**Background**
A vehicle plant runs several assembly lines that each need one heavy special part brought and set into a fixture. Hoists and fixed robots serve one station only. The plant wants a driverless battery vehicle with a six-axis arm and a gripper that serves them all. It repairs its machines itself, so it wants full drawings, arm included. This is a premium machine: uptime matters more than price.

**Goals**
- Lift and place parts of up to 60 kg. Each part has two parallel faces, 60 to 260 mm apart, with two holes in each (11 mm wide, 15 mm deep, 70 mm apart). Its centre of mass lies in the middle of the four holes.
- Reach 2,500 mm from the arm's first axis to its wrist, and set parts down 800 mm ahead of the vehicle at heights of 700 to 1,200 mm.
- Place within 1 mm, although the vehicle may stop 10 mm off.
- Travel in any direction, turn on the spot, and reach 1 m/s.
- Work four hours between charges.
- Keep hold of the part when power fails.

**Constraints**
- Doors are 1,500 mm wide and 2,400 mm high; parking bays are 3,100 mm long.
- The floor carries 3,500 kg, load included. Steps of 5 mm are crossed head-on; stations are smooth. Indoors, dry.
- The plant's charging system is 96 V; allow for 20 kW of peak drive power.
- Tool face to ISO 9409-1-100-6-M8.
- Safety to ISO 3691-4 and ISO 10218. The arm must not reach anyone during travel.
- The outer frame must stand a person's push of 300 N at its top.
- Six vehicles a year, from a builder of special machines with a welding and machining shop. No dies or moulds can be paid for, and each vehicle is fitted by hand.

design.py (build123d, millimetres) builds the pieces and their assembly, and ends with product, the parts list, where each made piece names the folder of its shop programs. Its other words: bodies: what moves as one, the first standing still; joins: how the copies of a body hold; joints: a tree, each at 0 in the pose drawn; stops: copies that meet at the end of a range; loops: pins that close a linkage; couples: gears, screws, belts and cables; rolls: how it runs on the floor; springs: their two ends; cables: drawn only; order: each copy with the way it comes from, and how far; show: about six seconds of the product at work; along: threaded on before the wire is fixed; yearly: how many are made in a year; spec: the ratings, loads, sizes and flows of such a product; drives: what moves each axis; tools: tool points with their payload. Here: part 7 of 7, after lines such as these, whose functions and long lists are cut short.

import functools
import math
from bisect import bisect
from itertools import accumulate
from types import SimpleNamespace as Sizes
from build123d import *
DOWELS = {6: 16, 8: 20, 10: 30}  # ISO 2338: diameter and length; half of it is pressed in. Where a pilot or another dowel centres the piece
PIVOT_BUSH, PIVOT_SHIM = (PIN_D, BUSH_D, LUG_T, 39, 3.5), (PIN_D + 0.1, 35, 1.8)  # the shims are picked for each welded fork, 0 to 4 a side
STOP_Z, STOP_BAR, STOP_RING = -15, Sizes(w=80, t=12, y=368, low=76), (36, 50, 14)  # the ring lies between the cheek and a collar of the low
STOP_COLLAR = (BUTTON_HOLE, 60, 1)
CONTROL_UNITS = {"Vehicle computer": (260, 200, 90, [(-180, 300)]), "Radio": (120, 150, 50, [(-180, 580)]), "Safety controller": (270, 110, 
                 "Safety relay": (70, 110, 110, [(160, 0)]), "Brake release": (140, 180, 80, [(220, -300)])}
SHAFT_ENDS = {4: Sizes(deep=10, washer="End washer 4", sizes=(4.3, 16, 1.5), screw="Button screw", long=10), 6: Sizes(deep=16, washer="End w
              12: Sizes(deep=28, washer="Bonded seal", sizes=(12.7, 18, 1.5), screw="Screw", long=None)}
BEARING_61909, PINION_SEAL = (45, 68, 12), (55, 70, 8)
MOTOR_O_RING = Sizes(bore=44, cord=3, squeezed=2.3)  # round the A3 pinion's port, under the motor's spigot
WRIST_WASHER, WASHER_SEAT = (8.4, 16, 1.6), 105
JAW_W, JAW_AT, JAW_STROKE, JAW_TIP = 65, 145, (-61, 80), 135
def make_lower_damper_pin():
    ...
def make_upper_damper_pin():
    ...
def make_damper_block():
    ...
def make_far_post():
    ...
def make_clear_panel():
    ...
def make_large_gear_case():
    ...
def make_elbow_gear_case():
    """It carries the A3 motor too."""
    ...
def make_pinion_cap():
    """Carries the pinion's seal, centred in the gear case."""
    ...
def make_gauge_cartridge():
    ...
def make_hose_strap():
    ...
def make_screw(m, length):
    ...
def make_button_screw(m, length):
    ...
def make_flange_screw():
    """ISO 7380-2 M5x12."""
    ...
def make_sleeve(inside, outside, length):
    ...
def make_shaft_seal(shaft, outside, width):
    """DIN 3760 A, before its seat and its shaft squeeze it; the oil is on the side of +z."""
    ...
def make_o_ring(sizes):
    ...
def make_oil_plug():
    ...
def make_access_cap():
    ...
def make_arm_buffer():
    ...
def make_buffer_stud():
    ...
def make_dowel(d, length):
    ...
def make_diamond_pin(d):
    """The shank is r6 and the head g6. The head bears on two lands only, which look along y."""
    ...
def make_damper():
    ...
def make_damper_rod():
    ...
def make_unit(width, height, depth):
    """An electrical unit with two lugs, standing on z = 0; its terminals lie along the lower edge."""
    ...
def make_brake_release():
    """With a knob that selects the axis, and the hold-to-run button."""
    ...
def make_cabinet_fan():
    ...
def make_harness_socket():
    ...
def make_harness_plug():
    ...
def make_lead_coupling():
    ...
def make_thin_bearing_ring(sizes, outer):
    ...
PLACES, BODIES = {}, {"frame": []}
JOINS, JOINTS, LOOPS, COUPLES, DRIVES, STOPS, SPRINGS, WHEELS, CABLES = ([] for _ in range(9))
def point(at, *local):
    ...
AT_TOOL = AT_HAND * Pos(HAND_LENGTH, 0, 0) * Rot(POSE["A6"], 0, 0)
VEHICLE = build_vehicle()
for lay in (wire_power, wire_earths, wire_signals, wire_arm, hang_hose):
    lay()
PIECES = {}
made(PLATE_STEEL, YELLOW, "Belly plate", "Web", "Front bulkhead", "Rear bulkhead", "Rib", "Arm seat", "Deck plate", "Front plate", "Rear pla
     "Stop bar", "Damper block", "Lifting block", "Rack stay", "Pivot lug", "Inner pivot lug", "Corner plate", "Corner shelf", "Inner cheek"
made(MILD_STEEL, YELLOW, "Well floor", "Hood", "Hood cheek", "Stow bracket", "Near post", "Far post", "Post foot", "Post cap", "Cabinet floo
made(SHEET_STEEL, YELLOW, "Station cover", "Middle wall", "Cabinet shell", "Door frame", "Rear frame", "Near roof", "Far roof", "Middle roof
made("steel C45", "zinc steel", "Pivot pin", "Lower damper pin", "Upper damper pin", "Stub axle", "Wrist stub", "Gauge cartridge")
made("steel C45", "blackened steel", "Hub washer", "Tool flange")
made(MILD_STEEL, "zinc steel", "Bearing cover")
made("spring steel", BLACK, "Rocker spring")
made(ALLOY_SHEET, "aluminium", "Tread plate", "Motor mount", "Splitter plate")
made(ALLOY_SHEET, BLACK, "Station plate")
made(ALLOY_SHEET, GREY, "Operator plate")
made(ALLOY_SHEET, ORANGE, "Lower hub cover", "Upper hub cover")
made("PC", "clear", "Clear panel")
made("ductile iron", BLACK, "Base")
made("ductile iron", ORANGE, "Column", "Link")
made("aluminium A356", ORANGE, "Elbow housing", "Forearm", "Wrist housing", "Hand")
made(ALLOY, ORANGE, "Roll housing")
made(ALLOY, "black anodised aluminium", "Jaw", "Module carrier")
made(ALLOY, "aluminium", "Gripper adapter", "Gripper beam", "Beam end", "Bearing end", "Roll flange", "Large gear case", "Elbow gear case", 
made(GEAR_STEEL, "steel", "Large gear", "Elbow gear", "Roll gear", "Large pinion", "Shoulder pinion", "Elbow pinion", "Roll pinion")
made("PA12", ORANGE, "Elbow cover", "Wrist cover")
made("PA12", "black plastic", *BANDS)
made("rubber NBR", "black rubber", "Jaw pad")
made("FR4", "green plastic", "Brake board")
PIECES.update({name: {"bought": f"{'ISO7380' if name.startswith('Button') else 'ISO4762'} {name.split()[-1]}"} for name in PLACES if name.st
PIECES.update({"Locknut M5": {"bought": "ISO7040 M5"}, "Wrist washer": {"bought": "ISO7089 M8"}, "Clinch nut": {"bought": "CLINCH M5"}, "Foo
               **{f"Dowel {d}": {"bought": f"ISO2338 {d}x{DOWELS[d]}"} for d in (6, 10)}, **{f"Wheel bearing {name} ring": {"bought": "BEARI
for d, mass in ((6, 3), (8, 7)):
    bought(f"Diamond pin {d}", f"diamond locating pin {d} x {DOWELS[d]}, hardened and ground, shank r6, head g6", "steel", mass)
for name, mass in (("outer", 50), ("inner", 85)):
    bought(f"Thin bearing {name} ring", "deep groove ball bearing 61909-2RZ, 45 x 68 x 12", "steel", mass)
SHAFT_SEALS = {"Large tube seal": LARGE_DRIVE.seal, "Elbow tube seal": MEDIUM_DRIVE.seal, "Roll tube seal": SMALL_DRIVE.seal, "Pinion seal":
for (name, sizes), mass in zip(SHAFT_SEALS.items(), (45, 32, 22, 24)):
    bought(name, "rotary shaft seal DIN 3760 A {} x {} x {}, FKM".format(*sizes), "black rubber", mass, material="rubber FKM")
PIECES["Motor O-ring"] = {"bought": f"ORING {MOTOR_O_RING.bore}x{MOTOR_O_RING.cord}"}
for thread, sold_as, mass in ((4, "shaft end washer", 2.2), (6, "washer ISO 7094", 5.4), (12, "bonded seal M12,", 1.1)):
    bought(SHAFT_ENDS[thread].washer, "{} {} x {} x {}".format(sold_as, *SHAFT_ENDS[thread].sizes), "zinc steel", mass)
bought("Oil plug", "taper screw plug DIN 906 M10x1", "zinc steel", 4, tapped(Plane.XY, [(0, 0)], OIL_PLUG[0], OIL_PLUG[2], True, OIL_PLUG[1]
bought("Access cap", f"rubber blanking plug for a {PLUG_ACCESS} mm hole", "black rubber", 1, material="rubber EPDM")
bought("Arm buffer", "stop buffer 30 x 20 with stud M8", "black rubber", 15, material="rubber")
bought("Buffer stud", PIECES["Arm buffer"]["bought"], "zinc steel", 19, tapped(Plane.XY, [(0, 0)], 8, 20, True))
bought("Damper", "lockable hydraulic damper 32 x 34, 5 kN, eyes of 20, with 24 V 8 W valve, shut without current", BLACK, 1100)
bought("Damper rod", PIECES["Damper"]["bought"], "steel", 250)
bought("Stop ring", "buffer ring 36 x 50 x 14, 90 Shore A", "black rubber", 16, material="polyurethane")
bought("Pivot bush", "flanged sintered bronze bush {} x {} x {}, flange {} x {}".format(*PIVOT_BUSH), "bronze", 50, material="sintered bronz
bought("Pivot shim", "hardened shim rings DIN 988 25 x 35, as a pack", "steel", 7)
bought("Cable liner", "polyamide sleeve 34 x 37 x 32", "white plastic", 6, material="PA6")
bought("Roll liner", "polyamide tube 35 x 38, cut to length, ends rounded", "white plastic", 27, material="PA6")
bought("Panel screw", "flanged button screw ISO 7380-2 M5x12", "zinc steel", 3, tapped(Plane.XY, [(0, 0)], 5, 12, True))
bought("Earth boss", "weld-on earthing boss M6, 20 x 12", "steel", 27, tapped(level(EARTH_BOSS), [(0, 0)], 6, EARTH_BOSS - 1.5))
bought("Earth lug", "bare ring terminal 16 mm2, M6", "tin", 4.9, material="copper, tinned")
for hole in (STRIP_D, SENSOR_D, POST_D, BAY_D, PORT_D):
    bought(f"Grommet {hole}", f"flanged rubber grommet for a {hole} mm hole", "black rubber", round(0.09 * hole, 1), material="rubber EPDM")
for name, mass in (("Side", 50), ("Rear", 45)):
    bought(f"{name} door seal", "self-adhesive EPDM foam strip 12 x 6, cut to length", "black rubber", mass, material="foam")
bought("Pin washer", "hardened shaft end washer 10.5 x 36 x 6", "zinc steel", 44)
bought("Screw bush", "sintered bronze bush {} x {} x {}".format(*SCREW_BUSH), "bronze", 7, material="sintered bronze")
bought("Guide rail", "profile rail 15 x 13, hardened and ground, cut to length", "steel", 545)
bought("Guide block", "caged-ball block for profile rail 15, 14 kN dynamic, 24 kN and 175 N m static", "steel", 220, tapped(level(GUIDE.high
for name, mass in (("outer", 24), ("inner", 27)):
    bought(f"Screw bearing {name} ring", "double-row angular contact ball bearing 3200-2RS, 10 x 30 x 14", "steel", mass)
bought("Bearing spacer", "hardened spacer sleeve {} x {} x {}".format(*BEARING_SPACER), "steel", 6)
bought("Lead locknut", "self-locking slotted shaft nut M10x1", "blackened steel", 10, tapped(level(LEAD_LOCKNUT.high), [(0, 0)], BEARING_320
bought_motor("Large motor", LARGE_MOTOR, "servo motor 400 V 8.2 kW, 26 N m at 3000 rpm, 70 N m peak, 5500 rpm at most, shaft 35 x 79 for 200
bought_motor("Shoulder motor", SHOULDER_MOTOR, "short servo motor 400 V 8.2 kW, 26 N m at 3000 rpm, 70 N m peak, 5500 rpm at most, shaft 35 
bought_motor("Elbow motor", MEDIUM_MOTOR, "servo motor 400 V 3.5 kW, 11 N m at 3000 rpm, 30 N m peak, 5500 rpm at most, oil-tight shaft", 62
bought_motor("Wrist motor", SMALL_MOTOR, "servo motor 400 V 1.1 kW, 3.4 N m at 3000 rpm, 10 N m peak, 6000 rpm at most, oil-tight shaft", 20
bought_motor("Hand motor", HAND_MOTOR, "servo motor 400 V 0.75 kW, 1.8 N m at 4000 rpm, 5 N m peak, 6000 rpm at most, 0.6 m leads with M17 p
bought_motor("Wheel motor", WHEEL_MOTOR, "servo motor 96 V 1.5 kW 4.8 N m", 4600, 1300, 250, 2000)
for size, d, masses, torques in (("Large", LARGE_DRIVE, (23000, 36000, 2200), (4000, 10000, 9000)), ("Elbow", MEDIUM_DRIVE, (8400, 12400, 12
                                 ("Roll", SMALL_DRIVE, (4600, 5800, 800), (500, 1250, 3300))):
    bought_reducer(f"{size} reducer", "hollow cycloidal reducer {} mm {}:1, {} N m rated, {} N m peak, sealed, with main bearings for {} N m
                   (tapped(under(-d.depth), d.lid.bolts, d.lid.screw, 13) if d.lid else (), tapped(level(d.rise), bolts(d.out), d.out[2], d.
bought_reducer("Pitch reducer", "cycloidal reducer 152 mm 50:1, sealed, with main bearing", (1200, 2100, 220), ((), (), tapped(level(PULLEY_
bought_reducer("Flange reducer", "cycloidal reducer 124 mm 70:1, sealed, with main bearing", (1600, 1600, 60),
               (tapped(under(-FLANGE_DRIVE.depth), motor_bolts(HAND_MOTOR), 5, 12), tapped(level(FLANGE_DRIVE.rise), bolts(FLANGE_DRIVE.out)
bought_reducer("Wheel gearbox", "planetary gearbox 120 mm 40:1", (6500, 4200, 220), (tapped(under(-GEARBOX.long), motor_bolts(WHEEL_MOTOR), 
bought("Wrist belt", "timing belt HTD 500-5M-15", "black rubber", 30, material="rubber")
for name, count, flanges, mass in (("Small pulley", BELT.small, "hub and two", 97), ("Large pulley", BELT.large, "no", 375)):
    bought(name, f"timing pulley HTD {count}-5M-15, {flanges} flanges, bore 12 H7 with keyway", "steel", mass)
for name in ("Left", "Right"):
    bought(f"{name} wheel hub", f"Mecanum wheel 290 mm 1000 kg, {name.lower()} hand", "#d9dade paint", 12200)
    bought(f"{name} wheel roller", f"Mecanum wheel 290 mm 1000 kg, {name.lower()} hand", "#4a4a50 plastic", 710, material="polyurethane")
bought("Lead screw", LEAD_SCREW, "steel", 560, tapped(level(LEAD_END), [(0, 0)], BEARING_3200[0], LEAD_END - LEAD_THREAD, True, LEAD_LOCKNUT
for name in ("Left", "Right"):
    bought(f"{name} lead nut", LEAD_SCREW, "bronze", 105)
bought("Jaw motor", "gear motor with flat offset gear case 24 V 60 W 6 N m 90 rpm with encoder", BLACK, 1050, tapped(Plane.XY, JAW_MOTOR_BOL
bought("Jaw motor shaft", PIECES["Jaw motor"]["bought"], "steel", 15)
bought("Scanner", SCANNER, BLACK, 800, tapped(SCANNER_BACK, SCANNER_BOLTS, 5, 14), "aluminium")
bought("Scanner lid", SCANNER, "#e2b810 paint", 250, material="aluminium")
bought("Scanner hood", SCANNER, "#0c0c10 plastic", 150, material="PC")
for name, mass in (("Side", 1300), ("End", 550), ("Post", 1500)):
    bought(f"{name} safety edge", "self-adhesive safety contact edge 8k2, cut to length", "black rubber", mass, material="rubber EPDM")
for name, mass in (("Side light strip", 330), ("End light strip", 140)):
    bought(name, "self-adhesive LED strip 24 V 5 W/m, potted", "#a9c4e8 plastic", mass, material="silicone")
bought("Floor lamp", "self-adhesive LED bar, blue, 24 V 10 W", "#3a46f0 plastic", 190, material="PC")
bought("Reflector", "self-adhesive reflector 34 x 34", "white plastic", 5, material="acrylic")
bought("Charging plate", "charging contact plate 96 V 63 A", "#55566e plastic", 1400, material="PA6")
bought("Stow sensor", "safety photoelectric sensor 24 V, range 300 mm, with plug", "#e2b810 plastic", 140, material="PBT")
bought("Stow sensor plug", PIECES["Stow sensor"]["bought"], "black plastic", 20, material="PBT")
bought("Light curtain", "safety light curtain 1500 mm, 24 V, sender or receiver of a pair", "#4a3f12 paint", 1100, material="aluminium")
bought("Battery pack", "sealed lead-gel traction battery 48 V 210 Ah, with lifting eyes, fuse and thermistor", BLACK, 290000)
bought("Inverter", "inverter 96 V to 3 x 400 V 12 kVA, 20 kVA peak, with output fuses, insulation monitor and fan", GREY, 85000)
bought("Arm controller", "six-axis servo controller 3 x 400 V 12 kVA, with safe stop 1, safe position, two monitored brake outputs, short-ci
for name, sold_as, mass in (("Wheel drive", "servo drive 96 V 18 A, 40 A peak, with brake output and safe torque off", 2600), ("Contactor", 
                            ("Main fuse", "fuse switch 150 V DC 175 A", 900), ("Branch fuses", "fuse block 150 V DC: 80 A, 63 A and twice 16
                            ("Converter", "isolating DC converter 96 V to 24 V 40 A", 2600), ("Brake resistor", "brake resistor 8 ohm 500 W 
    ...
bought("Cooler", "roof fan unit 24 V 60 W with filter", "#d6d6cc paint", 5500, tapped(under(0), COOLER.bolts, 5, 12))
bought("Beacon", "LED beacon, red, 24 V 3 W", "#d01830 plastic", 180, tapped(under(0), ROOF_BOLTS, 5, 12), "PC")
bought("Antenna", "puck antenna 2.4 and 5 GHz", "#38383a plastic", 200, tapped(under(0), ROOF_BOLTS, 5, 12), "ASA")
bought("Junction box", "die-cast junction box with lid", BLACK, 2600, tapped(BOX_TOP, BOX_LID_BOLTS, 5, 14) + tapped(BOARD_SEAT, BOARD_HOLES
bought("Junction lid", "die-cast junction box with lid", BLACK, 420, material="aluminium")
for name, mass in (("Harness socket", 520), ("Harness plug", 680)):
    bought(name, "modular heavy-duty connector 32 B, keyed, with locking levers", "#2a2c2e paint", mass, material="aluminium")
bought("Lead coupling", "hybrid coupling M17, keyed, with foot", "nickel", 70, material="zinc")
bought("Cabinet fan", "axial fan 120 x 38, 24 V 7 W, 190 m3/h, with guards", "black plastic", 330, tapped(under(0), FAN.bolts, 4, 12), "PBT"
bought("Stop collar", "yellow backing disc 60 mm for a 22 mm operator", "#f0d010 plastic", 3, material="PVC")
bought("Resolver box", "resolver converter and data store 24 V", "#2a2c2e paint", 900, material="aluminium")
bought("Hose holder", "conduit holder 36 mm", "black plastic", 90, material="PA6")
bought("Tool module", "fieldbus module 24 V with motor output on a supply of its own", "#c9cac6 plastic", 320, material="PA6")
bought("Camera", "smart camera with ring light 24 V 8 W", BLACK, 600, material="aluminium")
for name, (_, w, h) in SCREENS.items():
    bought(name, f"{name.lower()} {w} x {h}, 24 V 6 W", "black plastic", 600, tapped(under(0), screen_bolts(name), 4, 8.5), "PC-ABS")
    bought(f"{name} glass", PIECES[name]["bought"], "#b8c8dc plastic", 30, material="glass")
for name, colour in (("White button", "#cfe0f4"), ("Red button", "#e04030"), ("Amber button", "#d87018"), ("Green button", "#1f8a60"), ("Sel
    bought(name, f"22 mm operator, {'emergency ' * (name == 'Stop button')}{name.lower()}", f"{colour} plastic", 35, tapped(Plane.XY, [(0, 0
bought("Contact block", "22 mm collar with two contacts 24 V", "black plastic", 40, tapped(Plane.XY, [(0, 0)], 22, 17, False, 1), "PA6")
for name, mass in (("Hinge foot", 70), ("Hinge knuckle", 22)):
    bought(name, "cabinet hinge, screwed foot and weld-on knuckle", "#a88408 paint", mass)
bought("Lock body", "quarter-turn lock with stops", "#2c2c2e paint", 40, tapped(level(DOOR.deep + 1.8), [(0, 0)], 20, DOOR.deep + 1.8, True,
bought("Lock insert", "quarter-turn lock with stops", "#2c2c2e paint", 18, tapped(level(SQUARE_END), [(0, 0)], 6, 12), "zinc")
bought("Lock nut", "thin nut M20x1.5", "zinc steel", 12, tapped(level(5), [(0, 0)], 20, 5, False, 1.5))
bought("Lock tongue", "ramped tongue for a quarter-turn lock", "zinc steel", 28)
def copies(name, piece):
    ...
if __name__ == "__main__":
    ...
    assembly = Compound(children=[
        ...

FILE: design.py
        *copies("Clear panel", make_clear_panel()),  # Clear panel
        *copies("Panel screw", make_flange_screw()),  # Panel screw
        *copies("Far post", make_far_post()),  # Far post
        *copies("Pivot shim", make_sleeve(*PIVOT_SHIM)),  # Pivot shim
        *copies("Stop ring", make_sleeve(*STOP_RING)),  # Stop ring
        *copies("Damper block", make_damper_block()),  # Damper block
        *copies("Damper", make_damper()),  # Damper
        *copies("Damper rod", make_damper_rod()),  # Damper rod
        *copies("Lower damper pin", make_lower_damper_pin()),  # Lower damper pin
        *copies("Upper damper pin", make_upper_damper_pin()),  # Upper damper pin
        *copies("Access cap", make_access_cap()),  # Access cap
        *copies("Gauge cartridge", make_gauge_cartridge()),  # Gauge cartridge
        *copies("Buffer stud", make_buffer_stud()),  # Buffer stud
        *copies("Arm buffer", make_arm_buffer()),  # Arm buffer
        *copies("Large gear case", make_large_gear_case()),  # Large gear case
        *copies("Large tube seal", make_shaft_seal(*SHAFT_SEALS["Large tube seal"])),  # Large tube seal
        *copies("Oil plug", make_oil_plug()),  # Oil plug
        *copies("Dowel 6", make_dowel(6, DOWELS[6])),  # Dowel 6
        *copies("Thin bearing outer ring", make_thin_bearing_ring(BEARING_61909, outer=True)),  # Thin bearing outer ring
        *copies("Thin bearing inner ring", make_thin_bearing_ring(BEARING_61909, outer=False)),  # Thin bearing inner ring
        *copies("Pinion cap", make_pinion_cap()),  # Pinion cap
        *copies("Pinion seal", make_shaft_seal(*SHAFT_SEALS["Pinion seal"])),  # Pinion seal
        *copies("Bonded seal", make_sleeve(*SHAFT_ENDS[12].sizes)),  # Bonded seal
        *copies("End washer 6", make_sleeve(*SHAFT_ENDS[6].sizes)),  # End washer 6
        *copies("End washer 4", make_sleeve(*SHAFT_ENDS[4].sizes)),  # End washer 4
        *copies("Motor O-ring", make_o_ring(MOTOR_O_RING)),  # Motor O-ring
        *copies("Harness socket", make_harness_socket()),  # Harness socket
        *copies("Harness plug", make_harness_plug()),  # Harness plug
        *copies("Elbow gear case", make_elbow_gear_case()),  # Elbow gear case
        *copies("Elbow tube seal", make_shaft_seal(*SHAFT_SEALS["Elbow tube seal"])),  # Elbow tube seal
        *copies("Roll tube seal", make_shaft_seal(*SHAFT_SEALS["Roll tube seal"])),  # Roll tube seal
        *copies("Hose strap", make_hose_strap()),  # Hose strap
        *copies("Wrist washer", make_sleeve(*WRIST_WASHER)),  # Wrist washer
        *copies("Lead coupling", make_lead_coupling()),  # Lead coupling
        *copies("Diamond pin 6", make_diamond_pin(6)),  # Diamond pin 6
        *copies("Diamond pin 8", make_diamond_pin(8)),  # Diamond pin 8
        *copies("Dowel 10", make_dowel(10, DOWELS[10])),  # Dowel 10
        *copies("Safety relay", make_unit(*CONTROL_UNITS["Safety relay"][:3])),  # Safety relay
        *copies("Brake release", make_brake_release()),  # Brake release
        *copies("Cabinet fan", make_cabinet_fan()),  # Cabinet fan
        *copies("Stop collar", make_sleeve(*STOP_COLLAR)),  # Stop collar
        *copies("Button screw M4x10", make_button_screw(4, 10)),  # Button screw M4x10
        *copies("Button screw M5x8", make_button_screw(5, 8)),  # Button screw M5x8
        *copies("Button screw M5x10", make_button_screw(5, 10)),  # Button screw M5x10
        *copies("Button screw M5x12", make_button_screw(5, 12)),  # Button screw M5x12
        *copies("Button screw M5x16", make_button_screw(5, 16)),  # Button screw M5x16
        *copies("Button screw M6x12", make_button_screw(6, 12)),  # Button screw M6x12
        *copies("Button screw M6x16", make_button_screw(6, 16)),  # Button screw M6x16
        *copies("Screw M3x8", make_screw(3, 8)),  # Screw M3x8
        *copies("Screw M4x10", make_screw(4, 10)),  # Screw M4x10
        *copies("Screw M4x12", make_screw(4, 12)),  # Screw M4x12
        *copies("Screw M4x16", make_screw(4, 16)),  # Screw M4x16
        *copies("Screw M4x20", make_screw(4, 20)),  # Screw M4x20
        *copies("Screw M4x25", make_screw(4, 25)),  # Screw M4x25
        *copies("Screw M4x30", make_screw(4, 30)),  # Screw M4x30
        *copies("Screw M5x12", make_screw(5, 12)),  # Screw M5x12
        *copies("Screw M5x16", make_screw(5, 16)),  # Screw M5x16
        *copies("Screw M5x20", make_screw(5, 20)),  # Screw M5x20
        *copies("Screw M5x25", make_screw(5, 25)),  # Screw M5x25
        *copies("Screw M5x30", make_screw(5, 30)),  # Screw M5x30
        *copies("Screw M5x50", make_screw(5, 50)),  # Screw M5x50
        *copies("Screw M6x10", make_screw(6, 10)),  # Screw M6x10
        *copies("Screw M6x20", make_screw(6, 20)),  # Screw M6x20
        *copies("Screw M6x25", make_screw(6, 25)),  # Screw M6x25
        *copies("Screw M6x55", make_screw(6, 55)),  # Screw M6x55
        *copies("Screw M6x80", make_screw(6, 80)),  # Screw M6x80
        *copies("Screw M8x12", make_screw(8, 12)),  # Screw M8x12
        *copies("Screw M8x16", make_screw(8, 16)),  # Screw M8x16
        *copies("Screw M8x20", make_screw(8, 20)),  # Screw M8x20
        *copies("Screw M8x25", make_screw(8, 25)),  # Screw M8x25
        *copies("Screw M8x30", make_screw(8, 30)),  # Screw M8x30
        *copies("Screw M8x35", make_screw(8, 35)),  # Screw M8x35
        *copies("Screw M8x40", make_screw(8, 40)),  # Screw M8x40
        *copies("Screw M10x10", make_screw(10, 10)),  # Screw M10x10
        *copies("Screw M10x25", make_screw(10, 25)),  # Screw M10x25
        *copies("Screw M10x40", make_screw(10, 40)),  # Screw M10x40
        *copies("Screw M10x80", make_screw(10, 80)),  # Screw M10x80
        *copies("Screw M10x90", make_screw(10, 90)),  # Screw M10x90
        *copies("Screw M12x35", make_screw(12, 35)),  # Screw M12x35
        *copies("Screw M12x45", make_screw(12, 45)),  # Screw M12x45
        *copies("Screw M12x60", make_screw(12, 60)),  # Screw M12x60
        *copies("Screw M12x100", make_screw(12, 100)),  # Screw M12x100
        *copies("Screw M16x50", make_screw(16, 50)),  # Screw M16x50
        *copies("Screw M20x70", make_screw(20, 70)),  # Screw M20x70
    ])

product = {
    "name": "AGV with mounted industrial arm",
    "yearly": 6,
    "pieces": PIECES,
    "bodies": BODIES,
    "joins": JOINS,
    # A1 to A3 have the arm's own ranges; on the vehicle, monitored zones keep the arm off posts, panels, cabinets and deck.
    "joints": JOINTS,
    "loops": LOOPS,
    "couples": COUPLES,
    "stops": STOPS,
    "springs": SPRINGS,
    # The speeds are top speeds. A1 and A2 give their rated torque without a break up to 97 degrees a second and A3 up to 120; above that, for the length of a move.
    # Lifting 60 kg on A2 and A3 at top speed draws 18 kW, inside the inverter's peak.
    "drives": DRIVES,
    "tools": [{"on": "Tool flange-1", "at": point(AT_TOOL, JAW_TIP, 0, 0), "payload_kg": 60}],
    "rolls": {"along": [-1, 0, 0], "wheels": WHEELS},

    # 96 V rail, unearthed: two 48 V 210 Ah packs in series and a 175 A fuse switch, on 50 mm2. With the battery down to 86 V it carries 163 A, and 264 A for seconds.
    # Two contactors feed the inverter (151 A), the four wheel drives (72 A; 80 A fuse, 25 mm2) and their brake resistor (16 A fuse, 6 mm2); arm and wheels never run together.
    # Two more keep both poles of the charging plate (63 A fuse) dead until it is docked.
    # 3 x 400 V rail, 29 A peak, unearthed and monitored: the arm controller's six servo drives, through the harness plug.
    # 24 V rail, 40 A, from the converter (16 A fuse, ahead of the contactors): fused terminal rail; computer, radio, safety controller, scanners, light curtains, safety edges,
    # lamps, panel, fans, wheel brakes, damper valves; through the arm controller the splitter box, the camera and the logic of the gripper's module.
    # Switched 24 V rail, 8 A, through both contacts of the safety relay: the brake board (3.7 A in all, 5 A fuse) and the jaw motor, whose screw keeps its grip without current.
    # The stop buttons, edges, curtains and scanners go to the safety controller. A stop is of category 1: the drives slow down and hold, the brakes close,
    # and only then, 1 s after the trip, do safe torque off, the contactors and the safety relay drop.
    # Each brake of the arm lies between a high-side and a low-side switch, on two channels that the arm controller reads back and tries one at a time before each release.
    # Travelling: the wheels are enabled only while the controller's safe positions of A1 to A3 say stowed and the light curtain is clear, which proves the arm inside the posts.
    # Working: with the scanners on a station's contour, the wheels braked and the dampers shut, the curtain is muted for the arm and the scanners guard a field round its whole reach.
    # By hand, a brake is lifted from the brake release in the near cabinet, out of the arm's reach. It is fed ahead of the safety relay and has a standby battery, so it works with a stop pressed
    # or the power off. Its output (0.9 A, 2 A fuse) passes the key switch's second contact, shut only at service, and its hold-to-run button, and reaches the board's J10 through the harness plug
    # for the one axis that is selected. The controller, when off, shorts the motors' windings, so that a released axis sinks slowly.
    # Doors, cabinets, inverter, controller and hull are bonded with 16 mm2.
    "cables": CABLES,
    "order": VEHICLE.steps,
    "show": [{"move": {"A2": 8, "A3": -16, "A5": 8, "near jaw": JAW_STROKE[0]}, "seconds": 0.9},  # docked, it reaches out with the jaws open
             {"move": {"near jaw": 40}, "seconds": 0.6},  # grips the part
             {"move": {"A1": 7, "A2": -30, "A3": 24, "A5": 6}, "seconds": 1.2},
             {"move": {"A1": -7, "A4": 70, "A5": 62, "A6": -180}, "seconds": 1.2},  # turns it over
             {"move": {"A1": 0, "A2": -36, "A3": 92, "A4": 0, "A5": -28}, "seconds": 1.4},  # stows it
             {"move": {"roll": -400}, "seconds": 1.2},  # travels, and docks again
             {"move": {"roll": 0}, "seconds": 1.2}],
    "spec": {"size": [None, 1300, 2300], "grams": 3000000,
             "volts": 96, "watts": 20000, "mates": [["Tool flange-1", "PCD 100"]]},
}
